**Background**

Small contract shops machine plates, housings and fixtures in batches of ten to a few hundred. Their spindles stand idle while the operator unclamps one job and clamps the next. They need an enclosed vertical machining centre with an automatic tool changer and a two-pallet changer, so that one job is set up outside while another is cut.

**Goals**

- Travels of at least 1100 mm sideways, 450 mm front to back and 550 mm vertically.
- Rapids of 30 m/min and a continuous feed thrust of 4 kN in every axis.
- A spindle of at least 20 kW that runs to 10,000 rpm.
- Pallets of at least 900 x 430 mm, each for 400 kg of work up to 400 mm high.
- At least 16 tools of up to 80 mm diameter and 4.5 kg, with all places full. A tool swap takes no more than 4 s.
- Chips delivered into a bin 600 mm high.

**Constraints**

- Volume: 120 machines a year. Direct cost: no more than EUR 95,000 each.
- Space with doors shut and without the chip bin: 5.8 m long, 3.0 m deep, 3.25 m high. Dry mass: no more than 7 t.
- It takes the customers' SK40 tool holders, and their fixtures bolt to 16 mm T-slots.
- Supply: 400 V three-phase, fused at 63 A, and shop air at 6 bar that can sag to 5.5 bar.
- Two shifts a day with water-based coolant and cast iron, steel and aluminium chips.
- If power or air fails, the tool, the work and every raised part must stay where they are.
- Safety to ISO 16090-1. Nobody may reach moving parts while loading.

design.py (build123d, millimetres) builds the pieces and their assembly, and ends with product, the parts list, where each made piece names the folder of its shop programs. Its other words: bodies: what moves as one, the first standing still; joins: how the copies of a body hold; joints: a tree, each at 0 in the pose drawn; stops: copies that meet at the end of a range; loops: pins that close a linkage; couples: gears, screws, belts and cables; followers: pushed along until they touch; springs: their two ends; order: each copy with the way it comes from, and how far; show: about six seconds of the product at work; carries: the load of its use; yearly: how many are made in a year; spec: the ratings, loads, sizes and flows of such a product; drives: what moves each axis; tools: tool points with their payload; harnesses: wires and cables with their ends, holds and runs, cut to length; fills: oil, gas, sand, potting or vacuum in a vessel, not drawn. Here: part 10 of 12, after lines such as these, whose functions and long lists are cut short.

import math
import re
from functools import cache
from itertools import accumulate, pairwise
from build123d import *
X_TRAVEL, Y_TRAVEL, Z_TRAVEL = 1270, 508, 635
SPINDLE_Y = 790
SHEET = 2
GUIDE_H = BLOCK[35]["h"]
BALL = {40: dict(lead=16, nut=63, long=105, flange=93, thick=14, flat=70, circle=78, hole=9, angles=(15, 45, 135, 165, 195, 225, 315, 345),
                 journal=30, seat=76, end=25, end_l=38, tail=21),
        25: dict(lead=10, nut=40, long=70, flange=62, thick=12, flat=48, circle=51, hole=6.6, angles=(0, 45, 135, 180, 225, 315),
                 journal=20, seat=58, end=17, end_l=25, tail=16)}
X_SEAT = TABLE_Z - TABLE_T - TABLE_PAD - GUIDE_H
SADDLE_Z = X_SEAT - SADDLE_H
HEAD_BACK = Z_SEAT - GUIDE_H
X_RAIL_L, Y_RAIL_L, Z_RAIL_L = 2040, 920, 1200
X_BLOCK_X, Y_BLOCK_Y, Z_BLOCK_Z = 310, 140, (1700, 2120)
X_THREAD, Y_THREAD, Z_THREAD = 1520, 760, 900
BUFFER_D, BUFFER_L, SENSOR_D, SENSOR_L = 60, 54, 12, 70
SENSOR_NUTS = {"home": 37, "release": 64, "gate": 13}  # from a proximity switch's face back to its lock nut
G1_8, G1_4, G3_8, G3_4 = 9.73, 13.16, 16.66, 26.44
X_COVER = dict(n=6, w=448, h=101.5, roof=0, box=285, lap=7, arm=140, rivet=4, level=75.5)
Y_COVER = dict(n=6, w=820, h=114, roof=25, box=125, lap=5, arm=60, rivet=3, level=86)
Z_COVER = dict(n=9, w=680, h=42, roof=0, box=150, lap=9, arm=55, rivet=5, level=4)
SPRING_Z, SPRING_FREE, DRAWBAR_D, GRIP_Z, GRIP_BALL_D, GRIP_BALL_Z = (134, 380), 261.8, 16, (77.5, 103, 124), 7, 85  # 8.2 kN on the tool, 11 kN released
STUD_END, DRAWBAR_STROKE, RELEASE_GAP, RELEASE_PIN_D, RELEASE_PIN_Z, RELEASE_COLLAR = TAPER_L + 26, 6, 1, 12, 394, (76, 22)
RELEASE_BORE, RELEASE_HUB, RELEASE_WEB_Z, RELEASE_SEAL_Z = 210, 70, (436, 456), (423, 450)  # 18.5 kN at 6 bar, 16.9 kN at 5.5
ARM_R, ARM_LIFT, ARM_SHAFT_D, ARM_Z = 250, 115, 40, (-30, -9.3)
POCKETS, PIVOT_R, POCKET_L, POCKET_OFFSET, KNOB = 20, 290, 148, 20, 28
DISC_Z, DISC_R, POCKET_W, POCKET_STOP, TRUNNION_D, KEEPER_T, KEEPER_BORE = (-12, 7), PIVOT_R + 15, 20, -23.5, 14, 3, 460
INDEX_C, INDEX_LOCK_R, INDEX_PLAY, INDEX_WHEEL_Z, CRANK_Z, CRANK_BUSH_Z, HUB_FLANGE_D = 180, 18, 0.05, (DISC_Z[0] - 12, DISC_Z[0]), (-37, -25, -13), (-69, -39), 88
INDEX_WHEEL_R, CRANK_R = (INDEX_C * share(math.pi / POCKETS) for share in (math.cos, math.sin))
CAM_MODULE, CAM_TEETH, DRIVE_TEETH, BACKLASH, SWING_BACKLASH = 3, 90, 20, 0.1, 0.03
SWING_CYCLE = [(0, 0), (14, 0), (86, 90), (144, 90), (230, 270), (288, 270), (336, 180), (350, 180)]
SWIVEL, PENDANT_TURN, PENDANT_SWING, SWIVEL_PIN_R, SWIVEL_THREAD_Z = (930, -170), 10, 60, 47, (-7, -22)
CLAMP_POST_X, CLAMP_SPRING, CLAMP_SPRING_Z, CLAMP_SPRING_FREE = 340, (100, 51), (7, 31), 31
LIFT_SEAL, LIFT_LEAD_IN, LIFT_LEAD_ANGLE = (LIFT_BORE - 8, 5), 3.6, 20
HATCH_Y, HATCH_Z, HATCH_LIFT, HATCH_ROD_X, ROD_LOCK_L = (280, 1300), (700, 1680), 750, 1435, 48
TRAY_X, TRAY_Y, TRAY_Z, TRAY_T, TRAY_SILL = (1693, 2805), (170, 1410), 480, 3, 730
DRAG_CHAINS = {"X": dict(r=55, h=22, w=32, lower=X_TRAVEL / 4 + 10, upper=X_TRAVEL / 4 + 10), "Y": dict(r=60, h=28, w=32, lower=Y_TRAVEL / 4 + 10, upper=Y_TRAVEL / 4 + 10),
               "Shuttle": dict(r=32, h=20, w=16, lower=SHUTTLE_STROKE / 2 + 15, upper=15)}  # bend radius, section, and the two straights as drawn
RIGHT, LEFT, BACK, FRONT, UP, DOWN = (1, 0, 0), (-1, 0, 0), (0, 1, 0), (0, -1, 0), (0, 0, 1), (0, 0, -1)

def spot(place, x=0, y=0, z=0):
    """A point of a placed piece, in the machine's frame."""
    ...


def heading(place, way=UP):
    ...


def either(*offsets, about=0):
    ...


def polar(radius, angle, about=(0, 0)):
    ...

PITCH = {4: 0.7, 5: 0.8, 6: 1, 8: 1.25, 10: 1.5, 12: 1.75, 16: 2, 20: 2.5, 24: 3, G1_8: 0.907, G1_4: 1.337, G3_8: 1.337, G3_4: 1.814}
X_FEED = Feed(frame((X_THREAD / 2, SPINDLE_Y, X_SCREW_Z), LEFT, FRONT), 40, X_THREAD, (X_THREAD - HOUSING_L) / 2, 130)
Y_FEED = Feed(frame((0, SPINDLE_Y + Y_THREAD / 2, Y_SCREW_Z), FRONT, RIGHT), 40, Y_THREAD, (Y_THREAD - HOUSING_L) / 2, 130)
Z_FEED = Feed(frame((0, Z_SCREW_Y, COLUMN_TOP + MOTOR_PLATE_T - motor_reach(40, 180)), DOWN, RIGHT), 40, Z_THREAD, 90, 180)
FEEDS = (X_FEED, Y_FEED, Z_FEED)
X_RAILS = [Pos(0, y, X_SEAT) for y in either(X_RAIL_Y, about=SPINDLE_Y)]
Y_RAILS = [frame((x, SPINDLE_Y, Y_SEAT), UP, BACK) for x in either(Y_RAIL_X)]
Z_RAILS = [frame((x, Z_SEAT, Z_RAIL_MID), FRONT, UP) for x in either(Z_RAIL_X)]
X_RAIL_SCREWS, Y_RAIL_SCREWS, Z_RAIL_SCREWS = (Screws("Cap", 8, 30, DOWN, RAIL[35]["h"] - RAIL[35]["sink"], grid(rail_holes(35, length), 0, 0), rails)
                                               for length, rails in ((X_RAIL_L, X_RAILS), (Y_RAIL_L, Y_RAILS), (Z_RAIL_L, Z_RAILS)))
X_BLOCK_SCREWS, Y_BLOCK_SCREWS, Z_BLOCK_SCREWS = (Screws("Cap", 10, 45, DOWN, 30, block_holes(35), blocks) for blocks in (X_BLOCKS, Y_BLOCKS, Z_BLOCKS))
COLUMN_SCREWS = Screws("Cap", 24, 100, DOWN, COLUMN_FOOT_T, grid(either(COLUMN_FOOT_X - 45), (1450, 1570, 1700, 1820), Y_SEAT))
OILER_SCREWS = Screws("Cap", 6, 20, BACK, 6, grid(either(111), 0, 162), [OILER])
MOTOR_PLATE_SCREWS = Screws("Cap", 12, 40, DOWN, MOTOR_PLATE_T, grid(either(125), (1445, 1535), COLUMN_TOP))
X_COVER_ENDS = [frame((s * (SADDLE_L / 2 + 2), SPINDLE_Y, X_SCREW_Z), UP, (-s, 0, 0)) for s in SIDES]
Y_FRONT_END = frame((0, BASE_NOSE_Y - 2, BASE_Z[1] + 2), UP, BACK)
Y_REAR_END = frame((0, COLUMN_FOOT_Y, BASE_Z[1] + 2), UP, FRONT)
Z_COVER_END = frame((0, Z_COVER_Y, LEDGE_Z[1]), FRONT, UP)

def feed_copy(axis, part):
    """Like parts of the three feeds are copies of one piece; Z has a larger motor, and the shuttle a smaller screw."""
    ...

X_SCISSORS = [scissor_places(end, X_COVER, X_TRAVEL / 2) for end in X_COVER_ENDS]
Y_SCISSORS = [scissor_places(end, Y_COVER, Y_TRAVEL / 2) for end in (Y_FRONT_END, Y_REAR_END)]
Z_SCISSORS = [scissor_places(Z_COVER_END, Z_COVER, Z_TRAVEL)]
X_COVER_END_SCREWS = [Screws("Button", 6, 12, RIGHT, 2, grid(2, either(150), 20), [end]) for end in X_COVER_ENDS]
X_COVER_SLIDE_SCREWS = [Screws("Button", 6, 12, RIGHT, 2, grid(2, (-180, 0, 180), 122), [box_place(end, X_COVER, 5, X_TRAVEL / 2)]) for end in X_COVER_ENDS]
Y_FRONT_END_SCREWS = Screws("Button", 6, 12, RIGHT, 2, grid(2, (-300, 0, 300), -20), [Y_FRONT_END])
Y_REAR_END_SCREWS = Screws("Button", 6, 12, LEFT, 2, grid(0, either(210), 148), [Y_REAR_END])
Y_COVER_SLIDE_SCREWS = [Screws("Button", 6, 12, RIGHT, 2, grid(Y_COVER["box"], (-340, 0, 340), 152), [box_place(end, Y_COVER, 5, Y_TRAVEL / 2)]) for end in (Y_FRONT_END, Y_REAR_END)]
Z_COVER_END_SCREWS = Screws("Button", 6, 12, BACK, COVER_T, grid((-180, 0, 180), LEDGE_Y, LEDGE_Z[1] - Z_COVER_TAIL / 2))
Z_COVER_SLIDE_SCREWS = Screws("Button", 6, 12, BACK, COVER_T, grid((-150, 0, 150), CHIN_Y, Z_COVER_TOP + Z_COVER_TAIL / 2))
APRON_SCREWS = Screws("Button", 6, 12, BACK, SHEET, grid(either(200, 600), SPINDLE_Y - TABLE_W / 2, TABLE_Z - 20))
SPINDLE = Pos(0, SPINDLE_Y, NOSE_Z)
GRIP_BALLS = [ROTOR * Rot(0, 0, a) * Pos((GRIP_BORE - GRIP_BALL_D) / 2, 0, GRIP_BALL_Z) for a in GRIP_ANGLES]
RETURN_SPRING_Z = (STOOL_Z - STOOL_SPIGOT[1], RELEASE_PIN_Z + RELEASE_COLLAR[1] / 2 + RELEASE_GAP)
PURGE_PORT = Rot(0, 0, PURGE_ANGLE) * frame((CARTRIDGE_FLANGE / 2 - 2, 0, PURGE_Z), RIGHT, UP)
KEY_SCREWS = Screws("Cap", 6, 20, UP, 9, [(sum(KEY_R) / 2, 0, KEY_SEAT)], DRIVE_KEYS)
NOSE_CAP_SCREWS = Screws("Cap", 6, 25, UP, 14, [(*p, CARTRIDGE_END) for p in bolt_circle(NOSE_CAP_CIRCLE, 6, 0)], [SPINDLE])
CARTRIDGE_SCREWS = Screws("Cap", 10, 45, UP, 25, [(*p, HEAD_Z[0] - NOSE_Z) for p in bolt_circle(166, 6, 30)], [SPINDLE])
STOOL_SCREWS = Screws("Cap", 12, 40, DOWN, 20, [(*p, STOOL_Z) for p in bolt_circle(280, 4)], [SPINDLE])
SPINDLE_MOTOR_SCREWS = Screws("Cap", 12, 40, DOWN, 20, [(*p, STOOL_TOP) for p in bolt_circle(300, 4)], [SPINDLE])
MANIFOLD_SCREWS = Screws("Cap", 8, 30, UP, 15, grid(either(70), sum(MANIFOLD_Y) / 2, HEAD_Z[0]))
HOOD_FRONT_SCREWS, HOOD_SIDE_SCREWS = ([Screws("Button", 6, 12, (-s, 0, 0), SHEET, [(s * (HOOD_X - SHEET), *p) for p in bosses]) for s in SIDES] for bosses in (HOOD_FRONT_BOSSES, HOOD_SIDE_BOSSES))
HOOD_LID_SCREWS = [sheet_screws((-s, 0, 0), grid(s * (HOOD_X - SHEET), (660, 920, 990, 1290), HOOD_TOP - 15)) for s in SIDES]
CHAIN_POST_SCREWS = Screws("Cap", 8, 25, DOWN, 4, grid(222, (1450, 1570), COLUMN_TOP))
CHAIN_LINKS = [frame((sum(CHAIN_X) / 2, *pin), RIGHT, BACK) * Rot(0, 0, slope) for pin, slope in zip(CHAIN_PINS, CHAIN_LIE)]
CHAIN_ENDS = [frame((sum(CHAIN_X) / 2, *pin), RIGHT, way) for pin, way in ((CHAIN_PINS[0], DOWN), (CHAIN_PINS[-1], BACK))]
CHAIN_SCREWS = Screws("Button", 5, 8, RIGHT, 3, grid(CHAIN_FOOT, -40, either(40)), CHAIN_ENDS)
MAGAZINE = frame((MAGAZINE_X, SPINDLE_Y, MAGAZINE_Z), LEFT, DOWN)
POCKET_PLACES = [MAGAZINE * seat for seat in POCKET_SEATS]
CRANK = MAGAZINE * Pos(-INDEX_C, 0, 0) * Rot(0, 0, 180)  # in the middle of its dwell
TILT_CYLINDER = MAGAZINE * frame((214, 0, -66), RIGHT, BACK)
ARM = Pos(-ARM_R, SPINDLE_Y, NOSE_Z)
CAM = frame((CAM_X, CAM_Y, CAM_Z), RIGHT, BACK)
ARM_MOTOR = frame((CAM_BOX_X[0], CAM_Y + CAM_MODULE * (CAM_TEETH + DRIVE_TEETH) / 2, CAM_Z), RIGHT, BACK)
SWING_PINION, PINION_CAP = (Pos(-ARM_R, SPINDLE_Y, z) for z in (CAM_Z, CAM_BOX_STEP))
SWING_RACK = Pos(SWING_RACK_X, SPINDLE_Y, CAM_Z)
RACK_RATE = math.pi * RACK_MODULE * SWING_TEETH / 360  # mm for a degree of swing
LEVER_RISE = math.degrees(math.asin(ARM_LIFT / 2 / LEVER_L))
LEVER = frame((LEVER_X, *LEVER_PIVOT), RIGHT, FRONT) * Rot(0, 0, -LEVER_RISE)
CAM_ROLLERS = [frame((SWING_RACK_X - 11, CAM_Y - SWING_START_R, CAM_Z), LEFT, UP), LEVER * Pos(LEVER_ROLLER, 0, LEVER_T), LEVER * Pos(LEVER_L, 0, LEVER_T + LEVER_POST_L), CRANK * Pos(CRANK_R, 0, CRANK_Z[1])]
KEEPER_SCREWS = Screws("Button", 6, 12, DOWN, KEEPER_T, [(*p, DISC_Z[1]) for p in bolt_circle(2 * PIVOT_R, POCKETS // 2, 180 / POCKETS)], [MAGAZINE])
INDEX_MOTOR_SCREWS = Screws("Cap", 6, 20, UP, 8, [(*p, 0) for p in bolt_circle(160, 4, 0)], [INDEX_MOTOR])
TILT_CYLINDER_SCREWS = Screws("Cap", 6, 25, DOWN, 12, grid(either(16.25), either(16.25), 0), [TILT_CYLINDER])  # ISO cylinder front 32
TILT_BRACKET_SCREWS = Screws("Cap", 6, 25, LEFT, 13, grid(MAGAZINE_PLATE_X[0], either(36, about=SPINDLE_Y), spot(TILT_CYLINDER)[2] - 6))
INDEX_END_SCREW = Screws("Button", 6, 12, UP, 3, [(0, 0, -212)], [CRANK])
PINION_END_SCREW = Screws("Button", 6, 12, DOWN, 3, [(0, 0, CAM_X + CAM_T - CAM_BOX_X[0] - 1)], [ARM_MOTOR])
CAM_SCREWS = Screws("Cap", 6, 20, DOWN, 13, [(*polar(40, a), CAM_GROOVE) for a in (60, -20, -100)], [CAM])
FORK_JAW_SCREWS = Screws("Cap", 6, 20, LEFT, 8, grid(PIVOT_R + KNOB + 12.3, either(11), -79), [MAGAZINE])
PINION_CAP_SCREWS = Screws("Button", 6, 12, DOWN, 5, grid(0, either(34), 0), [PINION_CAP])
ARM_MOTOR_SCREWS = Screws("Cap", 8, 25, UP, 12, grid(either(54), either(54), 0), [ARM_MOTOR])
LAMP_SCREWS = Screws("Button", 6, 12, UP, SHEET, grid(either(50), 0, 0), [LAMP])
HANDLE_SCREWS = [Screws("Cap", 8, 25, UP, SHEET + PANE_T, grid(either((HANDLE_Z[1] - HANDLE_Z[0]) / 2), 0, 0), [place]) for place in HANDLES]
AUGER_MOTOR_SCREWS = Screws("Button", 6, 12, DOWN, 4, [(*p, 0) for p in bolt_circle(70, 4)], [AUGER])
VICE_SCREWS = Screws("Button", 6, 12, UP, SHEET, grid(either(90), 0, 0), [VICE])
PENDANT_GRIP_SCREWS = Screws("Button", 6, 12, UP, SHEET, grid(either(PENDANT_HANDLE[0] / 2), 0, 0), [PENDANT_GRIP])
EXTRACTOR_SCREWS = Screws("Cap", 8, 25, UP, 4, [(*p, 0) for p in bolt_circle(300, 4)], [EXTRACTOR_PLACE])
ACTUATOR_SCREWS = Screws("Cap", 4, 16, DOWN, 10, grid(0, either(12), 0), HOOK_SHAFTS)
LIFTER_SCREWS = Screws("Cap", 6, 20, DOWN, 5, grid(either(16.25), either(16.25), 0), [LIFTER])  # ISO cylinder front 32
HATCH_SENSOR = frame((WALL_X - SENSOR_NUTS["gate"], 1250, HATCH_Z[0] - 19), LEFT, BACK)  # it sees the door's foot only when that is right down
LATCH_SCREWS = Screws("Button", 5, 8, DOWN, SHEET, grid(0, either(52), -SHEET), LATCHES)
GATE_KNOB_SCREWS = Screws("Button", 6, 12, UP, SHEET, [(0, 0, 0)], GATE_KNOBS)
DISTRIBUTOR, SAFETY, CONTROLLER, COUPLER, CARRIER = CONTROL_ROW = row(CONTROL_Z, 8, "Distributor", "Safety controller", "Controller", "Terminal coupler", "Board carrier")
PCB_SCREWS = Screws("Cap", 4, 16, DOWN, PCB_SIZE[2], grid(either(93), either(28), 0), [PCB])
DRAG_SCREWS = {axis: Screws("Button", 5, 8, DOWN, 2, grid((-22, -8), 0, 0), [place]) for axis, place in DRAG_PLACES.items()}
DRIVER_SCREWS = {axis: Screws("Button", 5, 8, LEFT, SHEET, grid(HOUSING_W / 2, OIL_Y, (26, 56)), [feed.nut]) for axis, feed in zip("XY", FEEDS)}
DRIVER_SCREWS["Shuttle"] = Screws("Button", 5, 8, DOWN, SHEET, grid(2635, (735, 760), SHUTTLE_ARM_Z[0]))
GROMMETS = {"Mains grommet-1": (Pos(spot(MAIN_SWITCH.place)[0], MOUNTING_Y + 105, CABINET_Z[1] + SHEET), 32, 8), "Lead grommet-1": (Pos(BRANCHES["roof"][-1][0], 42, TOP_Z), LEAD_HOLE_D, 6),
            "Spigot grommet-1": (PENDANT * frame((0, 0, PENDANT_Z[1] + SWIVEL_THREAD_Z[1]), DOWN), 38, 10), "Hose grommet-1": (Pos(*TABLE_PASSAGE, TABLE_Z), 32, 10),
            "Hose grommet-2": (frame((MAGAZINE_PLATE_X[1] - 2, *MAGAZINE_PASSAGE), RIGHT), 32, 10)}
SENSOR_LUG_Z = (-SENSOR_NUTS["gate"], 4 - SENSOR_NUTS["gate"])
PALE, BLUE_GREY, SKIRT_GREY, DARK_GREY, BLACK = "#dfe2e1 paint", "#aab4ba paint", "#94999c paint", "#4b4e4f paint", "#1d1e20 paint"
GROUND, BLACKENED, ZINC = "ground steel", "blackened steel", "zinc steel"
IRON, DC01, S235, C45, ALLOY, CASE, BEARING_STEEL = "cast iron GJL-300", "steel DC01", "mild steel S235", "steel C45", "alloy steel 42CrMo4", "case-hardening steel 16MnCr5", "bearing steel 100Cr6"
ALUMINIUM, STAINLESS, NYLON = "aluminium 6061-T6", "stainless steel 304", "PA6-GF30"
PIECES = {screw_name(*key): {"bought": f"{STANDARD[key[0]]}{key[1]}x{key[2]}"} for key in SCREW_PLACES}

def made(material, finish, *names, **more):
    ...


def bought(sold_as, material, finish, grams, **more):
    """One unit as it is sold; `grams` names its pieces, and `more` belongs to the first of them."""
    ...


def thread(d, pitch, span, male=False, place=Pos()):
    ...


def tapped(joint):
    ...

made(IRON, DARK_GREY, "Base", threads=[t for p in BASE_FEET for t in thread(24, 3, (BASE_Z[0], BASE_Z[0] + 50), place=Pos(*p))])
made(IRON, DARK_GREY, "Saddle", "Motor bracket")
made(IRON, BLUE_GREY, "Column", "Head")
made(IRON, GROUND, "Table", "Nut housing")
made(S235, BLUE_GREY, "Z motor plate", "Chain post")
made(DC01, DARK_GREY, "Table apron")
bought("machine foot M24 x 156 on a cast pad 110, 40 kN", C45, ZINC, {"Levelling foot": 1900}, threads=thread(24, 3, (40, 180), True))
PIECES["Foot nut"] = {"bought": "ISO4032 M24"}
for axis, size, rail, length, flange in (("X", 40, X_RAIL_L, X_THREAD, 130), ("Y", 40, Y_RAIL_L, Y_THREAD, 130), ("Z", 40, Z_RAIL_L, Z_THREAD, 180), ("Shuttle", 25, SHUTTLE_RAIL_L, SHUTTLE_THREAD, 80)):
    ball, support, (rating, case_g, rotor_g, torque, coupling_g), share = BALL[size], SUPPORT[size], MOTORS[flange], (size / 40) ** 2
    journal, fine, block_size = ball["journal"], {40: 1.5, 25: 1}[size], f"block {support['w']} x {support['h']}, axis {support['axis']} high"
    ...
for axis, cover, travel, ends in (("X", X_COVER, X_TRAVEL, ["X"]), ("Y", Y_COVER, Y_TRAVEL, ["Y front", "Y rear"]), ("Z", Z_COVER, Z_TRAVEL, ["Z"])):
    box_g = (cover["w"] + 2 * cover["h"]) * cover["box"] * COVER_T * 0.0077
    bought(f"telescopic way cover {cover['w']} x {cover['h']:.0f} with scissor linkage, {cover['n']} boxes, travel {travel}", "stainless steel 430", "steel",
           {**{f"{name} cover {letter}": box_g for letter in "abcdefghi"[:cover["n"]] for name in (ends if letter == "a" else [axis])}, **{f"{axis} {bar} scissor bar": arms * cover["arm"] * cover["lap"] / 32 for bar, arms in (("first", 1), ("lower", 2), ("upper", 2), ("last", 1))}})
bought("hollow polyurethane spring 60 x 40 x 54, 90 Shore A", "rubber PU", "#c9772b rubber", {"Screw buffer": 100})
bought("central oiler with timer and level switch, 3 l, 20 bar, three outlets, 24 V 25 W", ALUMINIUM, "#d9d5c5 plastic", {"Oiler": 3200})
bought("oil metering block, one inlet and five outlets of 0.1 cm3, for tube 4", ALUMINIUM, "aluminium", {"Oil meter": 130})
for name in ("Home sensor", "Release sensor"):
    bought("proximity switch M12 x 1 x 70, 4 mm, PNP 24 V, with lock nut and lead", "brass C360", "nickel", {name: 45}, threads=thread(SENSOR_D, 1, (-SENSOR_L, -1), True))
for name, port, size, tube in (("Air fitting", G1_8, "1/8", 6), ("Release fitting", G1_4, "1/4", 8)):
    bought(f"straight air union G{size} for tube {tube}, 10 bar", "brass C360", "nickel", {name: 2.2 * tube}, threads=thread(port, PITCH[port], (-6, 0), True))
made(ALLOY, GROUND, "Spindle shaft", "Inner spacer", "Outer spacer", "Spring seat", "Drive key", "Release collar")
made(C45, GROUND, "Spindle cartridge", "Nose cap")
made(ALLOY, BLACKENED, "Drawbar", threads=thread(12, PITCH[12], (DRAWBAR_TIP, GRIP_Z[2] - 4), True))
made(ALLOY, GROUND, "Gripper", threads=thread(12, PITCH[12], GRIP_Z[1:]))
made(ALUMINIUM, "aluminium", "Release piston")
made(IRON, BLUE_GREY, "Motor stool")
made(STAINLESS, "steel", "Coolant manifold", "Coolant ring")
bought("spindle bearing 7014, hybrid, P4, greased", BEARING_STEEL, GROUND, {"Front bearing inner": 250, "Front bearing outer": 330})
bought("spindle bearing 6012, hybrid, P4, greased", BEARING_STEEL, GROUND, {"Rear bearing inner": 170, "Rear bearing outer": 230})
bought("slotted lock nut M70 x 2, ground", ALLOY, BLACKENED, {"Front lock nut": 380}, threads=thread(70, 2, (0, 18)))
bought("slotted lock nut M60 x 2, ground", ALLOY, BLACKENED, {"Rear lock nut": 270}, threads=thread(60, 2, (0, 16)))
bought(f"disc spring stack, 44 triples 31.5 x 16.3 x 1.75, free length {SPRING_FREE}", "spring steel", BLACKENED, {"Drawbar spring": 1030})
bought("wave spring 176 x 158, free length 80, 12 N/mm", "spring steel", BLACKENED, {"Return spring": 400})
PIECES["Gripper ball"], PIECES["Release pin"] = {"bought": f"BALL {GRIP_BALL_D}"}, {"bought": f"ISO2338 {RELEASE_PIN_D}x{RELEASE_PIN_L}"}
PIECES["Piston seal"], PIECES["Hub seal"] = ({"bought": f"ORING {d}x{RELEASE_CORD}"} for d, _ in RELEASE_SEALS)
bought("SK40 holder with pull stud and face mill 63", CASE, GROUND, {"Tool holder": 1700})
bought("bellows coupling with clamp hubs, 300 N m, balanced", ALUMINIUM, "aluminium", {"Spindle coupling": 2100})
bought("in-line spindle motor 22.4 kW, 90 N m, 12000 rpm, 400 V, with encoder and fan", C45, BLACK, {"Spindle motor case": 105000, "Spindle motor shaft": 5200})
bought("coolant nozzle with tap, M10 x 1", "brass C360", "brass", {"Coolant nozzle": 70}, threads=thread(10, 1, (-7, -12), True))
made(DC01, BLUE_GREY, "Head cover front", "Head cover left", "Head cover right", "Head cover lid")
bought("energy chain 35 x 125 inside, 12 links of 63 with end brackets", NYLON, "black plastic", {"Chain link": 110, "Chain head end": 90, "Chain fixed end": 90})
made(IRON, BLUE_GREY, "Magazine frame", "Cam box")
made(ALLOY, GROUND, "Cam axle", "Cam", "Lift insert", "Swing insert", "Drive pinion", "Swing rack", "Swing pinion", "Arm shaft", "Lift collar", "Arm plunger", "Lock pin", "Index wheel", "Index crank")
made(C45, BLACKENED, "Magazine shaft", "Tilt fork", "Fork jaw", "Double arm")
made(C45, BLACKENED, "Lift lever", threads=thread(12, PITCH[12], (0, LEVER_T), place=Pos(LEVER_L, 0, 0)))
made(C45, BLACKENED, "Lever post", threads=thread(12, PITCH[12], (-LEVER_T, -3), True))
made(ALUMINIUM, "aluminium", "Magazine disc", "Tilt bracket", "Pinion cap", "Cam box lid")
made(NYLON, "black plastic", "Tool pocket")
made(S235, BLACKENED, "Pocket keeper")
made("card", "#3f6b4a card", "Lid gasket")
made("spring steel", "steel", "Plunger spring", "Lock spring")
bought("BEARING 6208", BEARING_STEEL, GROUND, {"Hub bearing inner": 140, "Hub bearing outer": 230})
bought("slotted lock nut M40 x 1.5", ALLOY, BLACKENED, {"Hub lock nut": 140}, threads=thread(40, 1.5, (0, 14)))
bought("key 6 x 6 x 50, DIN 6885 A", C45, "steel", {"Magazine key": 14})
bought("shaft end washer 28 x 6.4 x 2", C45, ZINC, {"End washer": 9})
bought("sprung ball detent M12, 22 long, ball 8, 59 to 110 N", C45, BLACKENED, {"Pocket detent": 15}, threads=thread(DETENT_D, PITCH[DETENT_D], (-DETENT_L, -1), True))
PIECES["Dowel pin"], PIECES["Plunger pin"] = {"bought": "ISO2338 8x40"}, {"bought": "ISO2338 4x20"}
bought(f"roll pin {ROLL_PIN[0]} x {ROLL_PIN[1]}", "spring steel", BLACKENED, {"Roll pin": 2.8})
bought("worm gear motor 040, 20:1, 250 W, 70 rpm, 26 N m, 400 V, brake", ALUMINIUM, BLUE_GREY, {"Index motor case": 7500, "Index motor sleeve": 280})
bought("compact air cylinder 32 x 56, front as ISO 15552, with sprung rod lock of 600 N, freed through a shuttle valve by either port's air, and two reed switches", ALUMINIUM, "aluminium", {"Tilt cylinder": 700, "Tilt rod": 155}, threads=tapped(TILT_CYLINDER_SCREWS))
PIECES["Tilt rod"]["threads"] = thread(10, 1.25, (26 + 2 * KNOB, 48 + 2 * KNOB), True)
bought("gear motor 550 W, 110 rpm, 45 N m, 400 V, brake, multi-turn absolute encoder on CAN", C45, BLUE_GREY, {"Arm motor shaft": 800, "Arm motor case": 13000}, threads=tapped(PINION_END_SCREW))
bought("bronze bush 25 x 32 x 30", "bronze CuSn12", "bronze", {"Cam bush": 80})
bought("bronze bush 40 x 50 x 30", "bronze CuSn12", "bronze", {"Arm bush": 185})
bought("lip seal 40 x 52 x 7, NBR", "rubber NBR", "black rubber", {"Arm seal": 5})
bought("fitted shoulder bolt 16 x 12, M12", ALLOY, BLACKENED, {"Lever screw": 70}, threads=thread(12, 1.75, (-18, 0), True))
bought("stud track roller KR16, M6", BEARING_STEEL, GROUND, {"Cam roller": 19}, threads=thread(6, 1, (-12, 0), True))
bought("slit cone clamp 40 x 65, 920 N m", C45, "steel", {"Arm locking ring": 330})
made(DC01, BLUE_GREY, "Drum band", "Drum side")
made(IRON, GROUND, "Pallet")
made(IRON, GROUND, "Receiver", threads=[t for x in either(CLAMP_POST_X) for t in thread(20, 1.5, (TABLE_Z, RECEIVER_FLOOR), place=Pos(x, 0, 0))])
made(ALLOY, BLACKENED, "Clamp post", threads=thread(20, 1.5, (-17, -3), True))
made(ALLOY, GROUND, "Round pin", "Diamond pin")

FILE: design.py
made(C45, BLACKENED, "Clamp plate", "Lane rail", "Hook shaft", "Pallet hook")
made(ALUMINIUM, "aluminium", "Lift piston", "Shuttle carriage", "Shuttle motor plate")
made(S235, DARK_GREY, "Changer tie", "Lane stop", "Shuttle arm", "Hook lug", "Actuator lug")
made(S235, BLUE_GREY, "Lane riser", "Spine", "Cross beam")
PIECES["Lift seal"] = {"bought": f"ORING {LIFT_SEAL[0]}x{LIFT_SEAL[1]}"}
bought(f"disc spring stack, 5 of 100 x 51 x 2.7, free length {CLAMP_SPRING_FREE}", "spring steel", BLACKENED, {"Clamp spring": 440})
bought("hardened liner bush 20 x 28 x 12", CASE, GROUND, {"Locating bush": 28})
bought("socket plug G1/8 with a captive NBR seal", C45, ZINC, {"Gallery plug": 11}, threads=thread(G1_8, PITCH[G1_8], (-12, 0), True))
bought("air cylinder with a lock bolt 12, stroke 10, run out by its spring, M20 x 1.5, with reed switch", C45, ZINC, {"Lane lock body": 280, "Lane lock bolt": 120}, threads=thread(20, 1.5, (0, 20), True))
bought("air vane actuator 90 degrees, 0.4 N m at 6 bar, shaft with two flats", ALUMINIUM, "aluminium", {"Hook actuator case": 110, "Hook actuator shaft": 12}, threads=tapped(ACTUATOR_SCREWS))
bought("stud track roller KR26, M10", BEARING_STEEL, GROUND, {"Track roller": 60}, threads=thread(10, 1.5, (-16, 0), True))
made(S235, BLUE_GREY, "Changer tray", "Tray end left", "Tray end right", "Changer leg", "Leg sole", "End leg", "End leg cheek", "End leg face", "End leg sole", "Lifter bracket", "Transfer lug")
made(DC01, PALE, "Guard frame", "End band", "End box", "End box floor", "End box lid", "Tunnel front", "Tunnel rear", "Header stay")
made(DC01, BLUE_GREY, "Guard gate", "End guard", "Transfer door", "Header", "Shuttle hood")
made("UHMW-PE", "white plastic", "Transfer guide")

made(S235, BLUE_GREY, "Tunnel floor", threads=thread(SENSOR_D, 1, [SHEET + t - SENSOR_NUTS["gate"] for t in (0, TRAY_T)], place=HATCH_SENSOR))
bought("weld-on tank flange G3/4", S235, BLUE_GREY, {"Drain socket": 63}, threads=thread(G3_4, PITCH[G3_4], (0, 17)))
bought("hexagon plug G3/4 with sealing ring", C45, BLACKENED, {"Screw plug": 120}, threads=thread(G3_4, PITCH[G3_4], (-12, 0), True))
bought("weld-on drop hinge 80 long", S235, BLACK, {"Hinge pin half": 55, "Hinge socket half": 35})
bought("mushroom knob 32, M6", "bakelite", "black plastic", {"Gate knob": 18}, threads=tapped(GATE_KNOB_SCREWS))
bought("flush slam latch 62 x 88 with sprung bolt", NYLON, "black plastic", {"Latch body": 110, "Latch bolt": 20}, threads=tapped(LATCH_SCREWS))
bought(f"air cylinder ISO 15552, 32 x {HATCH_LIFT}, with sprung rod lock of 600 N and two reed switches", ALUMINIUM, "aluminium", {"Door cylinder": 2300, "Door rod": 810}, threads=tapped(LIFTER_SCREWS))
PIECES["Door rod"]["threads"] = thread(10, 1.25, (26 + HATCH_LIFT, 48 + HATCH_LIFT), True)

# Enclosure and services
made(DC01, SKIRT_GREY, "Pan front", "Pan left", "Pan right", "Tool rack", "Shelf cheek", "Resistor cover", "Changer tub")
made(S235, SKIRT_GREY, "Pan cheek", "Trough end right", "Spout", "Spout flange", "Roof beam", "Roof bearer", "Coolant tank", "Tank end", "Tank lid", "Castor bar")
made(DC01, BLUE_GREY, "Chute stub", "Chute riser", "Chute cap", "Door left", "Door right", "Door bezel", "Pendant case", "Pendant floor")
made(S235, BLUE_GREY, "Chute flange", "Door frame", "Door top bar", "Boom plate", "Boom", "Boom cap", "Pendant top")
made(S235, "steel", "Auger hub", "Auger core", "Auger flight", "Gun hook")
made(S235, BLACKENED, "Swivel spigot", threads=thread(50, 1.5, SWIVEL_THREAD_Z, True))
made(DC01, PALE, "Front wall left", "Front wall right", "Side wall left", "Side wall right", "Side bezel", "Rear wall left", "Rear wall right", "Roof left", "Roof right", "Door track",
     "Document holder", "Document back", "Cabinet", "Cabinet roof", "Cabinet floor", "Cabinet door left", "Cabinet door right")
made(S235, PALE, "Door stop", "Extractor bracket")
bought("weld-on duct bend 150 x 1.5, 90 degrees, with one long leg", DC01, PALE, {"Extractor duct": 1900})
made("PC", "clear", "Door pane", "Side pane", "Transfer pane")
made(DC01, "#d5dbe8 paint", "Button board")
made(DC01, DARK_GREY, "Pan floor left", "Pan floor right", "Chip trough", "Trough end left", "Shelf", "Shelf top", "Console")
made("rubber NBR", "black rubber", "Shelf mat")
made("acetal (POM)", "black plastic", "Swivel collar", "Key rack")
bought("gear motor 180 W, 15 rpm, 90 N m, 400 V", C45, BLACK, {"Auger motor case": 7800, "Auger motor shaft": 280}, threads=tapped(AUGER_MOTOR_SCREWS))
bought("strip brush 320 x 136", "PP", "black plastic", {"Slot brush": 150})
bought("LED work light 24 V 20 W, IP67", ALUMINIUM, "white plastic", {"Work lamp": 900}, threads=tapped(LAMP_SCREWS))
bought("bow handle 22 x 295, M8", STAINLESS, "steel", {"Door handle": 600}, threads=tapped(HANDLE_SCREWS[0]))
bought("bow handle 18 x 240, M6", ALUMINIUM, BLACK, {"Pendant handle": 210}, threads=tapped(PENDANT_GRIP_SCREWS))
bought("tool holder tightening fixture", C45, BLACKENED, {"Tool vice": 1600}, threads=tapped(VICE_SCREWS))
for name, sold_as, finish, mass in (("Green button", "push button 22, green, 24 V", "green plastic", 30), ("Red button", "push button 22, red, 24 V", "red plastic", 30), ("Black button", "push button 22, black, 24 V", "black plastic", 30),
                                    ("Emergency stop", "mushroom stop button 40, two break contacts", "red plastic", 60), ("Handwheel", "pulse handwheel 60, 100 steps, 5 V", "aluminium", 220),
                                    ("Selector switch", "rotary selector 22, 24 V", "black plastic", 70), ("Isolator", "lockable door handle of the main switch", "red plastic", 120)):
    bought(sold_as, NYLON, finish, {name: mass}, threads=thread(22, 1, (-30, 0), True))
bought("quarter-turn lock 22 with square key, stop and wave spring", "zinc", "chrome", {"Cabinet lock": 45, "Lock tongue": 50}, threads=thread(22, 1, (-30, 0), True))
bought("ring nut M22 x 1 of a panel device", NYLON, "black plastic", {"Panel nut": 2}, threads=thread(22, 1, (0, 6)))
bought("slotted lock nut M50 x 1.5", ALLOY, BLACKENED, {"Swivel nut": 200}, threads=thread(50, 1.5, (0, 14)))
bought("15 inch LCD panel, 24 V 18 W", "ABS", "black plastic", {"Screen": 2200})
bought("CNC keyboard, 24 V 2 W", "ABS", "#6d7073 plastic", {"Keyboard": 900})
bought("air blow gun, 6 bar", "acetal (POM)", "black plastic", {"Blow gun": 130})
bought("coiled air hose 10 x 6.5, 2.2 m", "rubber PU", "black rubber", {"Pendant air hose": 130})
bought("coiled air hose 10 x 6.5, 3 m", "rubber PU", "black rubber", {"Changer air hose": 170})
bought("weld-on cabinet hinge 80 long", S235, BLACK, {"Cabinet leaf": 110, "Door leaf": 50})
bought("centrifugal mist extractor, 800 m3/h, 400 V 550 W", DC01, "white paint", {"Mist extractor": 24000}, threads=tapped(EXTRACTOR_SCREWS))
bought("after-filter cartridge 388 x 275", DC01, "#8b9097 paint", {"After filter": 4000})
bought("low stem castor M10, wheel 45, 100 kg", S235, ZINC, {"Castor": 220}, threads=thread(10, PITCH[10], (0, 11), True))
bought("immersion coolant pump, 40 l/min, 400 V 250 W, with union for hose 16", IRON, BLACK, {"Coolant pump": 7000})
bought("swept swivel elbow G3/8 for hose 16", "brass C360", "nickel", {"Coolant elbow": 60}, threads=thread(G3_8, PITCH[G3_8], (-9, 0), True))

# Electrics and air
made(DC01, PALE, "Mounting plate", "Mullion", "Button channel")
made(DC01, DARK_GREY, "Saddle duct", "X chain driver", "Y chain driver", "Shuttle chain driver")
made(DC01, BLUE_GREY, "Tie rail", "Door tongue")
made(DC01, SKIRT_GREY, "Strainer")
made(S235, PALE, "Sensor lug", threads=thread(SENSOR_D, 1, SENSOR_LUG_Z))
made("FR4", "green plastic", "Interface board")
for name, sold_as, colour, mass in (("Main switch", "main circuit breaker 3 x 50 A, 400 V, with earth terminal and door shaft", "#3a3d40", 1400),
                                    ("Earth block", "earth terminal block, four of 16 mm2 and eight of 2.5 mm2, bonded to its rail", "#9cb83a", 250),
                                    ("Contactor", "contactor 3 x 50 A, 22 kW, coil 24 V, mirror contact", "#d8d8d2", 1100),
                                    ("Circuit breaker", "circuit breaker 3 x 10 A, curve D", "#d8d8d2", 380),
                                    ("Power supply", "rail power supply 3 x 400 V to 24 V 20 A", "#9aa3aa", 1100),
                                    ("Motor starter", "reversing motor starter to 2.4 A, 400 V, with overload trip and earth terminal, coils 24 V", "#5c6166", 450),
                                    ("Distributor", "24 V distributor with eight electronic fuses of 4 A", "#4f7f5a", 420),
                                    ("Safety controller", "safety controller 24 V, twenty safe inputs, eight safe outputs", "#e6c21e", 650),
                                    ("Controller", "CNC controller for five axes, 24 V 30 W, EtherCAT, CAN, eight inputs", "#3a3d40", 1200),
                                    ("Terminal coupler", "bus coupler with 16 inputs and 16 outputs, 24 V", "#d8d8d2", 600)):
    bought(sold_as, "PC", f"{colour} plastic", {name: mass})
bought("rail carrier for a board 200 x 70, with M4 inserts", NYLON, "#4f7f5a plastic", {"Board carrier": 140}, threads=[t for hole in PCB_SCREWS.all for t in thread(4, PITCH[4], (0, PCB_SCREWS.deep), place=CARRIER.place.inverse() * hole)])
bought("spindle drive 22 kW, 400 V, with rectifier, braking chopper and safe torque off", ALUMINIUM, DARK_GREY, {"Spindle drive": 19000})
bought("servo drive 14 A for a 560 V link, with brake output and safe torque off", ALUMINIUM, DARK_GREY, {"Servo drive": 6000})
bought("braking resistor 15 ohm, 2 kW, with leads", ALUMINIUM, "aluminium", {"Braking resistor": 5000})
bought("snap-in filter fan 250, IP54, 24 V 55 W, 300 m3/h", "ABS", "#d8d8d2 plastic", {"Filter fan": 2000})
bought("self-adhesive sponge rubber strip 10 x 20, 4 m", "rubber EPDM", "black rubber", {"Cabinet gasket": 400})
bought("top-hat rail 35 x 7.5, 820 long", DC01, ZINC, {"Mounting rail": 290})
bought("slotted wiring duct 80 x 80, 6 m, with three split entry frames", "PVC", "#8b9097 plastic", {"Cabinet duct": 2200})
bought("steel trunking 80 x 80 and 80 x 36, 10 m, with its lids, bends, tees and cable glands", DC01, PALE, {"Outer duct": 35000})
for name, (_, hole, _) in GROMMETS.items():
    bought(f"slit grommet for a hole of {hole}", "rubber NBR", "black rubber", {name[:-2]: hole / 4})
for axis, chain in DRAG_CHAINS.items():
    long = round(chain["lower"] + chain["upper"] + math.pi * chain["r"], -1)
    bought(f"energy chain {chain['h']} x {chain['w']}, R {chain['r']}, {long:.0f} long, with end brackets", NYLON, "black plastic", {f"{axis} drag chain": long * chain["w"] / 100})
bought("air service unit G3/8: filter, regulator at 6 bar, dump valve 24 V, pressure switch, three outlets", ALUMINIUM, "aluminium", {"Air unit": 1700})
bought("valve island, seven valves 24 V, back-pressure switch, CAN", ALUMINIUM, "aluminium", {"Valve island": 1100})
bought("valve island, four valves 24 V, four inputs, CAN", ALUMINIUM, "aluminium", {"Changer valves": 1100})
bought("guard locking switch 24 V, locked by its spring, two safe outputs, with lead", NYLON, "red plastic", {"Door switch": 400})
bought("inductive safety switch M12 x 1 x 70, 4 mm, 24 V, two safe outputs, with lock nut and lead", "brass C360", "nickel", {"Gate sensor": 45}, threads=thread(SENSOR_D, 1, (-SENSOR_L, -1), True))


# ---------------------------------------------------------------- bodies, joints and the order of assembly, unit by unit

BODIES = {"frame": ["Base-1"]}
JOINS, JOINTS, STOPS, LOOPS, COUPLES, FOLLOWERS, SPRINGS, DRIVES, ORDER = ([] for _ in range(9))


def some(piece, *numbers):
    return [f"{piece}-{n}" for n in numbers]


def first(count, piece):
    return some(piece, *range(1, count + 1))


def copies(*names):
    """Copies by name, singly or in lists. A piece's name alone is its first copy, and @ marks a group."""
    flat = [n for name in names for n in ([name] if isinstance(name, str) else copies(*name))]
    return [n if n[0] == "@" or n.rpartition("-")[2].isdigit() else f"{n}-1" for n in flat]


def on(body, *names):
    """Gives copies to the body that carries them."""
    BODIES.setdefault(body, []).extend(copies(*names))
    return copies(*names)


def move(way, length):
    return [round(v * length, 3) for v in way]


def put(names, way=None, travel=100, then=(), **more):
    """A step: the copies come from `way`, and before that along the moves of `then`."""
    route = {"path": [move(way, travel), *then]} if then else {"from": way, "travel": travel} if way else {}
    return [{"put": copies(names), **route, **more}]


def group(name, steps):
    return [{"group": name, "steps": steps}]


def fasten(*joints, body="frame", singly=False, **more):
    """The steps that drive the screws of these joints: one for each side that they come from, or for each screw."""
    steps = []
    for joint in joints:
        sides = {}
        for name, hole in zip(on(body, joint.names), joint.all):
            sides.setdefault((heading(hole, DOWN), singly and name), []).append(name)
        for (way, _), names in sides.items():
            steps += put(names, way, joint.length + 2, **more)
    return steps


def join(how, one, *others):
    JOINS.extend([other, *copies(one), how] for other in copies(*others))


def joint(kind, name, parent, place, axis=None, span=None, moves=None, **more):
    """A joint at a place, along its z unless an axis is given. The body that it moves has its name unless `moves` says another."""
    JOINTS.append({"name": name, "type": kind, "on": parent, "moves": moves or name, "at": spot(place), "axis": axis or heading(place), **({"range": span} if span else {}), **more})


def stop(name, at, *between):
    STOPS.append({"joint": name, "at": at, "between": copies(*between)})


def drive(name, case, output, rated, peak, speed, **more):
    DRIVES.append({"joint": name, "by": copies(case, output), "rated": rated, "peak": peak, "speed": speed, **more})


def follower(name, toward, *between):
    FOLLOWERS.append({"joint": name, "between": copies(*between), "toward": toward})


def spring(copy, fixed, moving, place, span):
    SPRINGS.append({"copy": copies(copy)[0], "from": [fixed, spot(place, z=span[0])], "to": [moving, spot(place, z=span[1])]})


def fit_guides(axis, rails, length, rail_screws, bed, slide):
    up, along = heading(rails[0]), heading(rails[0], RIGHT)
    blocks = first(4 * "XYZ".index(axis) + 4, "Feed block")[-4:]
    return (put(on(bed, first(2, f"{axis} rail")), up) + fasten(rail_screws, body=bed)
            + put(on(slide, blocks[::2]), along, length) + put(on(slide, blocks[1::2]), along, length))


def fit_screw(axis, feed, size, length, bed, slide, housing, name):
    """A ball screw, built up with its nut's housing, its buffers and its supports, and set on its pads."""
    rotor, tail, head, out = f"{axis.lower()} screw", heading(feed.screw), heading(feed.screw, DOWN), heading(feed.screw, BACK)
    joint("hinge", rotor, bed, feed.screw)
    COUPLES.append({"follows": rotor, "drive": name, "ratio": 360 / BALL[size]["lead"], "between": copies(f"{axis} screw", feed_copy(axis, "nut")), "unit": True})
    join("press", f"{axis} screw", feed_copy(axis, "tail bearing"))
    join("clamp", feed_copy(axis, "coupling"), f"{axis} screw", feed_copy(axis, "motor shaft"))
    before, steps = [], put(on(rotor, f"{axis} screw") + on(slide, feed_copy(axis, "nut"))) + put(on(slide, housing), tail, length + 50) + fasten(feed.nut_screws, body=slide)
    if feed in FEEDS:
        n = FEEDS.index(feed) + 1
        near, far = on(rotor, some("Screw buffer", 2 * n - 1, 2 * n))
        join("press", f"{axis} screw", near, far)
        before, steps = put(on(bed, f"Home sensor-{n}"), out), steps + put(near, head, 200) + put(far, tail, 120)
    riders = copies(housing, feed_copy(axis, "nut"), feed.nut_screws.names)
    if axis in DRAG_CHAINS:
        before += put(on(bed, f"{axis} drag chain"), UP, 200) + fasten(DRAG_SCREWS[axis], body=bed)
        steps += put(on(slide, f"{axis} chain driver"), UP) + fasten(DRIVER_SCREWS[axis], body=slide)
        riders += copies(f"{axis} chain driver", DRIVER_SCREWS[axis].names)
    steps += put(on(bed, feed_copy(axis, "fixed support")) + on(rotor, feed_copy(axis, "thrust bearing")), head, 150) + put(on(rotor, feed_copy(axis, "lock nut")), head, 80) + put(on(rotor, feed_copy(axis, "coupling")), head, 60)
    steps += put(on(bed, feed_copy(axis, "free support")) + on(rotor, feed_copy(axis, "tail bearing")), tail, 60)
    wound_off = {n: move(tail, 200) for n in riders}
    return before + group(f"{axis} feed", steps) + put(f"@{axis} feed", out, 300) + fasten(feed.support_screws, body=bed, aside=wound_off)


def fit_slide(piece, feed, *more):
    """Saddle, table or head, with the oil meter under it."""
    body, out = piece.lower(), heading(feed.nut, BACK)
    return group(body, put(on(body, piece)) + put(on(body, f"Oil meter-{FEEDS.index(feed) + 1}"), move(out, -1)) + fasten(feed.meter_screws, body=body) + list(more)) + put(f"@{body}", out, 300)


def fit_motor(axis, feed, bed):
    back = heading(feed.flange, DOWN)
    return (put(on(bed, feed_copy(axis, "motor case")) + on(f"{axis.lower()} screw", feed_copy(axis, "motor shaft")), back, 90, [move(UP, 400)])
            + fasten(feed.motor_screws, body=bed, then=[move(back, 200), move(UP, 400)]))


def fit_cover(name, number, cover, end, side, travel, bed, slide):
    """A telescopic cover: each box slides on the one before, and the scissor bars share the travel among them."""
    axis, n = name[0], cover["n"]
    places = {"X": X_SCISSORS, "Y": Y_SCISSORS, "Z": Z_SCISSORS}[axis][side]
    boxes = [f"{name} a-{number}", *[f"{axis} cover {letter}-{side + 1}" for letter in "abcdefghi"[1:n]]]
    bars = [f"{axis} first scissor bar-{side + 1}", *[f"{axis} {('lower', 'upper')[k % 2]} scissor bar-{2 * side + k // 2 + 1}" for k in range(n - 2)], f"{axis} last scissor bar-{side + 1}"]
    carriers = [bed, *[box.lower() for box in boxes[1:-1]], slide]
    for k, (box, bar, carrier, place) in enumerate(zip(boxes, bars, carriers, places)):
        on(carrier, box)
        on(bar.lower(), bar)
        if 0 < k < n - 1:
            joint("slide", carrier, carriers[k - 1], end, heading(end, RIGHT), [v / (n - 1) for v in travel])
        joint("hinge", bar.lower(), carrier, place)
        if k < n - 1:
            LOOPS.append({"between": [bar.lower(), bars[k + 1].lower()], "at": spot(place, cover["arm"]), "axis": heading(place)})
    return put(boxes + bars, heading(end), 200)


# Frame and feed axes
X_RANGE, Y_RANGE, Z_RANGE, RAPID = either(X_TRAVEL / 2), either(Y_TRAVEL / 2), [-Z_TRAVEL, 0], 593
joint("slide", "y axis", "frame", Pos(0, SPINDLE_Y, SADDLE_Z), BACK, Y_RANGE, "saddle")
joint("slide", "x axis", "saddle", Pos(0, SPINDLE_Y, X_SEAT + GUIDE_H), RIGHT, X_RANGE, "table")
joint("slide", "z axis", "frame", Pos(0, HEAD_BACK, sum(Z_BLOCK_Z) / 2), UP, Z_RANGE, "head")
drive("x axis", "Feed motor case-1", "Feed motor shaft-1", 5000, 13000, RAPID)
drive("y axis", "Feed motor case-2", "Feed motor shaft-2", 5000, 13000, RAPID)
drive("z axis", "Z motor case", "Z motor shaft", 9900, 24000, RAPID, brake=True)
ORDER += put("Base") + put(first(6, "Levelling foot"), DOWN) + put(first(6, "Foot nut"), UP)
ORDER += fit_guides("Y", Y_RAILS, Y_RAIL_L, Y_RAIL_SCREWS, "frame", "saddle") + put("Motor bracket-2", UP, 200) + fasten(Y_FEED.bracket_screws)
ORDER += fit_screw("Y", Y_FEED, 40, Y_THREAD, "frame", "saddle", "Nut housing-2", "y axis") + fit_motor("Y", Y_FEED, "frame")
ORDER += fit_slide("Saddle", Y_FEED) + fasten(Y_BLOCK_SCREWS, Y_FEED.housing_screws, body="saddle")
ORDER += fit_guides("X", X_RAILS, X_RAIL_L, X_RAIL_SCREWS, "saddle", "table") + put(on("saddle", "Motor bracket-1"), UP, 200) + fasten(X_FEED.bracket_screws, body="saddle")
ORDER += fit_screw("X", X_FEED, 40, X_THREAD, "saddle", "table", "Nut housing-1", "x axis") + fit_motor("X", X_FEED, "saddle")
ORDER += fit_cover("Y front cover", 1, Y_COVER, Y_FRONT_END, 0, Y_RANGE, "frame", "saddle") + fit_cover("Y rear cover", 1, Y_COVER, Y_REAR_END, 1, Y_RANGE, "frame", "saddle")
ORDER += put("Column", UP, 400) + fasten(COLUMN_SCREWS, Y_FRONT_END_SCREWS, Y_REAR_END_SCREWS) + fasten(*Y_COVER_SLIDE_SCREWS, body="saddle")
ORDER += fit_guides("Z", Z_RAILS, Z_RAIL_L, Z_RAIL_SCREWS, "frame", "head") + fit_screw("Z", Z_FEED, 40, Z_THREAD, "frame", "head", "Nut housing-3", "z axis")
ORDER += put("Z motor plate", UP) + fasten(MOTOR_PLATE_SCREWS) + fit_motor("Z", Z_FEED, "frame")
ORDER += fit_slide("Head", Z_FEED) + fasten(Z_BLOCK_SCREWS, Z_FEED.housing_screws, body="head", then=[move(FRONT, 100), move(UP, 700)])
ORDER += fit_cover("Z cover", 1, Z_COVER, Z_COVER_END, 0, Z_RANGE, "frame", "head") + fasten(Z_COVER_END_SCREWS) + fasten(Z_COVER_SLIDE_SCREWS, body="head")
for k, end in enumerate(X_COVER_ENDS):
    ORDER += fit_cover("X cover", k + 1, X_COVER, end, k, X_RANGE, "saddle", "table")
ORDER += fit_slide("Table", X_FEED, *put(on("table", "Hose grommet-1"), UP)) + put(on("table", "Table apron"), FRONT) + fasten(*X_COVER_END_SCREWS, body="saddle")
ORDER += fasten(X_BLOCK_SCREWS, X_FEED.housing_screws, *X_COVER_SLIDE_SCREWS, APRON_SCREWS, body="table") + put("Oiler", RIGHT) + fasten(OILER_SCREWS, singly=True)

# Spindle
joint("hinge", "spindle", "head", SPINDLE)
joint("slide", "tool release", "head", SPINDLE * Pos(0, 0, RELEASE_WEB_Z[0]), DOWN, [0, RELEASE_GAP + DRAWBAR_STROKE])
joint("slide", "drawbar", "spindle", SPINDLE * Pos(0, 0, RELEASE_PIN_Z), DOWN, [0, DRAWBAR_STROKE])
drive("spindle", "Spindle motor case", "Spindle motor shaft", 90, 122, 72000)
drive("tool release", "Motor stool", "Release piston", 16500, 18000, 30)
follower("drawbar", -1, "Release collar", "Release piston")
spring("Drawbar spring", "spindle", "drawbar", SPINDLE, SPRING_Z)
spring("Return spring", "head", "tool release", SPINDLE, RETURN_SPRING_Z)
join("clamp", "Spindle coupling", "Spindle shaft", "Spindle motor shaft")
join("press", "Release pin", "Release collar", "Drawbar")
join("weld", "Coolant manifold", "Coolant ring")
ORDER += group("drawbar", put(on("drawbar", "Drawbar")) + put(on("spindle", "Drawbar spring"), DOWN, 300) + put(on("spindle", "Spring seat"), DOWN) + put(on("drawbar", "Gripper"), DOWN)
               + [step for k, ball in enumerate(GRIP_BALLS) for step in put(on("drawbar", f"Gripper ball-{k + 1}"), heading(ball, RIGHT), 20)])
ORDER += group("spindle", put(on("spindle", "Spindle shaft")) + put(on("spindle", "Front bearing inner-1") + on("head", "Front bearing outer-1"), UP, 500)
               + put(on("spindle", "Inner spacer") + on("head", "Outer spacer"), UP, 500) + put(on("spindle", "Front bearing inner-2") + on("head", "Front bearing outer-2"), UP, 500)
               + put(on("spindle", "Front lock nut"), UP, 500) + put(on("head", "Spindle cartridge"), UP, 500) + put(on("head", "Nose cap"), DOWN) + fasten(NOSE_CAP_SCREWS, body="head")
               + put(on("spindle", "Rear bearing inner") + on("head", "Rear bearing outer"), UP, 250) + put(on("spindle", "Rear lock nut"), UP, 250) + put("@drawbar", UP, 450)
               + put(on("drawbar", "Release collar"), UP, 150) + put(on("drawbar", "Release pin"), FRONT) + put(on("head", "Air fitting-1"), heading(PURGE_PORT))
               + put(on("spindle", first(2, "Drive key")), DOWN) + fasten(KEY_SCREWS, body="spindle"))
ORDER += group("piston", put(on("tool release", "Release piston")) + put(on("tool release", "Piston seal", "Hub seal"), UP))
ORDER += group("stool", put(on("head", "Motor stool")) + put("@piston", DOWN, 120) + put(on("head", "Release fitting"), RIGHT) + put(on("head", "Release sensor"), LEFT))
ORDER += put("@spindle", DOWN, 450) + fasten(CARTRIDGE_SCREWS, body="head", singly=True) + put(on("head", "Return spring"), UP, 200) + put("@stool", UP, 300) + fasten(STOOL_SCREWS, body="head", singly=True)
ORDER += put(on("spindle", "Spindle coupling"), UP, 200) + put(on("head", "Spindle motor case") + on("spindle", "Spindle motor shaft"), UP, 200) + fasten(SPINDLE_MOTOR_SCREWS, body="head")
ORDER += group("coolant ring", put(on("head", "Coolant manifold")) + put(on("head", "Coolant ring"), FRONT) + put(on("head", "Coolant elbow"), BACK) + put(on("head", first(4, "Coolant nozzle")), DOWN))
ORDER += put("@coolant ring", DOWN, 200) + put(on("head", MANIFOLD_SCREWS.names), DOWN, 60) + put(on("spindle", "Tool holder"), DOWN, 120)

# Head cover and the chain that feeds the head
LINKS = [f"chain link {k + 1}" for k in range(len(CHAIN_LINKS))]
for k, (link, before, place) in enumerate(zip(LINKS, ["head", *LINKS], CHAIN_LINKS)):
    on(link, f"Chain link-{k + 1}")
    joint("hinge", link, before, place, span=[-40, 40], limp=True)
LOOPS.append({"between": [LINKS[-1], "frame"], "at": spot(CHAIN_ENDS[1]), "axis": RIGHT})
ORDER += put(on("head", "Head cover front"), FRONT, 500) + put(on("head", "Head cover left"), LEFT) + put(on("head", "Head cover right"), RIGHT) + put(on("head", "Head cover lid"), UP)
ORDER += fasten(*HOOD_FRONT_SCREWS, *HOOD_SIDE_SCREWS, *HOOD_LID_SCREWS, body="head") + put("Chain post", UP) + fasten(CHAIN_POST_SCREWS)
ORDER += put(on("head", "Chain head end"), UP) + put("Chain fixed end", FRONT) + put(on("head", CHAIN_SCREWS.names[:2]), UP, 10) + put(CHAIN_SCREWS.names[2:], FRONT, 10)
ORDER += [step for link in first(len(LINKS), "Chain link") for step in put(link, in_place="opened")]

# Tool changer
SWING, CAM_TURN = max(swing for _, swing in SWING_CYCLE), SWING_CYCLE[-1][0]
joint("hinge", "magazine", "frame", MAGAZINE)
joint("hinge", "index crank", "frame", CRANK)
joint("slide", "pocket tilt", "frame", TILT_CYLINDER, UP, [0, 2 * KNOB])
joint("hinge", "pocket", "magazine", POCKET_PLACES[0], heading(MAGAZINE, BACK), [0, 90])
joint("hinge", "cam", "frame", CAM, span=[0, CAM_TURN])
joint("hinge", "arm motor", "frame", ARM_MOTOR)

joint("slide", "swing rack", "frame", SWING_RACK, FRONT, [0, SWING * RACK_RATE])
joint("hinge", "arm swing", "frame", SWING_PINION)
joint("hinge", "lift lever", "frame", LEVER, span=[0, 2 * LEVER_RISE])
joint("slide", "arm drop", "arm swing", ARM, DOWN, [0, ARM_LIFT], "arm")
drive("index crank", "Index motor case", "Index motor sleeve", 26, 46, 420, brake=True)
drive("pocket tilt", "Tilt cylinder", "Tilt rod", 410, 480, 112, brake=True)
drive("cam", "Arm motor case", "Arm motor shaft", 195, 350, 146, brake=True)
COUPLES += [{"follows": "arm motor", "drive": "cam", "ratio": -CAM_TEETH / DRIVE_TEETH, "between": copies("Drive pinion", "Cam")},
            {"follows": "arm swing", "drive": "swing rack", "ratio": 1 / RACK_RATE, "between": copies("Swing pinion", "Swing rack")}]
FOLLOWERS.append({"joint": "magazine", "between": copies("Index wheel", "Cam roller-4", "Index crank"), "pushed": True})
INDEXING = [{"index crank": 180 + a, "pocket": 0, "magazine": -180 / POCKETS - math.degrees(math.atan2(polar(CRANK_R, a)[1], INDEX_C - polar(CRANK_R, a)[0]))}
            for a in range(180 // POCKETS - 90, 90, 180 // POCKETS)]  # while the crank's roller is in a slot; the rim keeps the pockets level
follower("pocket", 1, "Tool pocket", "Tilt fork", "Magazine frame")
follower("swing rack", -1, "Cam roller-1", "Swing insert")
follower("lift lever", -1, "Cam roller-2", "Lift insert")
follower("arm drop", 1, "Lift collar", "Cam roller-3")
join("press", "Cam box", first(2, "Arm bush"), "Arm seal", "Cam axle")
join("press", "Cam", "Cam bush")
join("press", "Roll pin-5", "Lift collar", "Arm shaft")
join("press", "Magazine frame", first(2, "Hub bearing outer"), "Cam bush-2")
join("press", "Double arm", first(2, "Plunger pin"))
join("clamp", "Arm locking ring", "Arm shaft", "Double arm")
join("weld", "Drum side", "Drum band")
steps = group("lever", put(on("lift lever", "Lift lever")) + put(on("lift lever", "Lever post", "Cam roller-2"), RIGHT) + put(on("lift lever", "Cam roller-3"), RIGHT))
steps += group("rack", put(on("swing rack", "Swing rack")) + put(on("swing rack", "Cam roller-1"), LEFT))
steps += group("cam", put(on("cam", "Cam")) + put(on("cam", "Lift insert"), LEFT) + put(on("cam", "Swing insert"), RIGHT) + put(on("cam", "Cam bush"), RIGHT) + fasten(CAM_SCREWS, body="cam")
               + put("@lever", LEFT, 150) + put("@rack", RIGHT))
steps += put("Cam box") + put("Arm bush-1", DOWN) + put(["Arm seal", "Screw plug-4"], DOWN)
steps += put("@cam", BACK, 75, [move(RIGHT, 150)]) + put(["Cam axle", "Lever screw"], RIGHT, 160)
steps += put(on("arm swing", "Swing pinion"), UP, 120) + put("Arm bush-2", UP) + put("Pinion cap", UP) + fasten(PINION_CAP_SCREWS) + put("Screw plug-3", FRONT)
steps += put(on("arm", "Lift collar"), RIGHT) + put(on("arm", "Arm shaft"), DOWN, 350) + put(on("arm", "Roll pin-5"), RIGHT)
steps += put(["Arm motor case", on("arm motor", "Arm motor shaft")], LEFT) + fasten(ARM_MOTOR_SCREWS, singly=True) + put(on("arm motor", "Drive pinion"), RIGHT) + put(on("arm motor", "End washer-2"), RIGHT)
ORDER += group("cam box", steps + fasten(PINION_END_SCREW, body="arm motor"))
steps = put("Magazine frame") + put("Hose grommet-2", RIGHT) + put(on("magazine", "Hub bearing inner-1") + ["Hub bearing outer-1"], LEFT) + put(on("magazine", "Hub bearing inner-2") + ["Hub bearing outer-2"], RIGHT) + put(some("Home sensor", 4, 5), LEFT)
steps += put(on("magazine", "Magazine shaft"), LEFT, 250) + put(on("magazine", "Hub lock nut"), RIGHT) + put("Cam bush-2", LEFT)
steps += group("index crank", put(on("index crank", "Index crank")) + put(on("index crank", "Magazine key"), UP) + put(on("index crank", "Cam roller-4"), LEFT)) + put("@index crank", LEFT, 250)
steps += put(["Index motor case", on("index crank", "Index motor sleeve")], RIGHT) + fasten(INDEX_MOTOR_SCREWS) + put(on("index crank", "End washer-1"), RIGHT) + fasten(INDEX_END_SCREW, body="index crank")
steps += group("tilt", put(["Tilt cylinder", on("pocket tilt", "Tilt rod")]) + put("Tilt bracket", DOWN, 120) + fasten(TILT_CYLINDER_SCREWS)
               + put(on("pocket tilt", "Tilt fork"), DOWN) + put(on("pocket tilt", "Fork jaw"), DOWN) + fasten(FORK_JAW_SCREWS, body="pocket tilt"))
steps += put("@tilt", LEFT, 150) + fasten(TILT_BRACKET_SCREWS)
carousel = put(on("magazine", "Magazine disc")) + put(on("magazine", "Pocket keeper"), LEFT)
for k, place in enumerate(POCKET_PLACES, 1):
    body = "magazine" if k > 1 else "pocket"
    carousel += group(f"pocket {k}", put(on(body, f"Tool pocket-{k}")) + put(on(body, f"Pocket detent-{k}"), heading(place, FRONT), 45) + put(on(body, f"Cam roller-{len(CAM_ROLLERS) + k}"), RIGHT))
    carousel += put(f"@pocket {k}", LEFT, TRUNNION_D + 0.5, [move(heading(place, RIGHT), 120)], aside={"Pocket keeper-1": move(LEFT, TRUNNION_D + 1)})
steps += put(on("magazine", "Index wheel"), LEFT) + group("carousel", carousel + fasten(KEEPER_SCREWS, body="magazine")) + put("@carousel", LEFT)
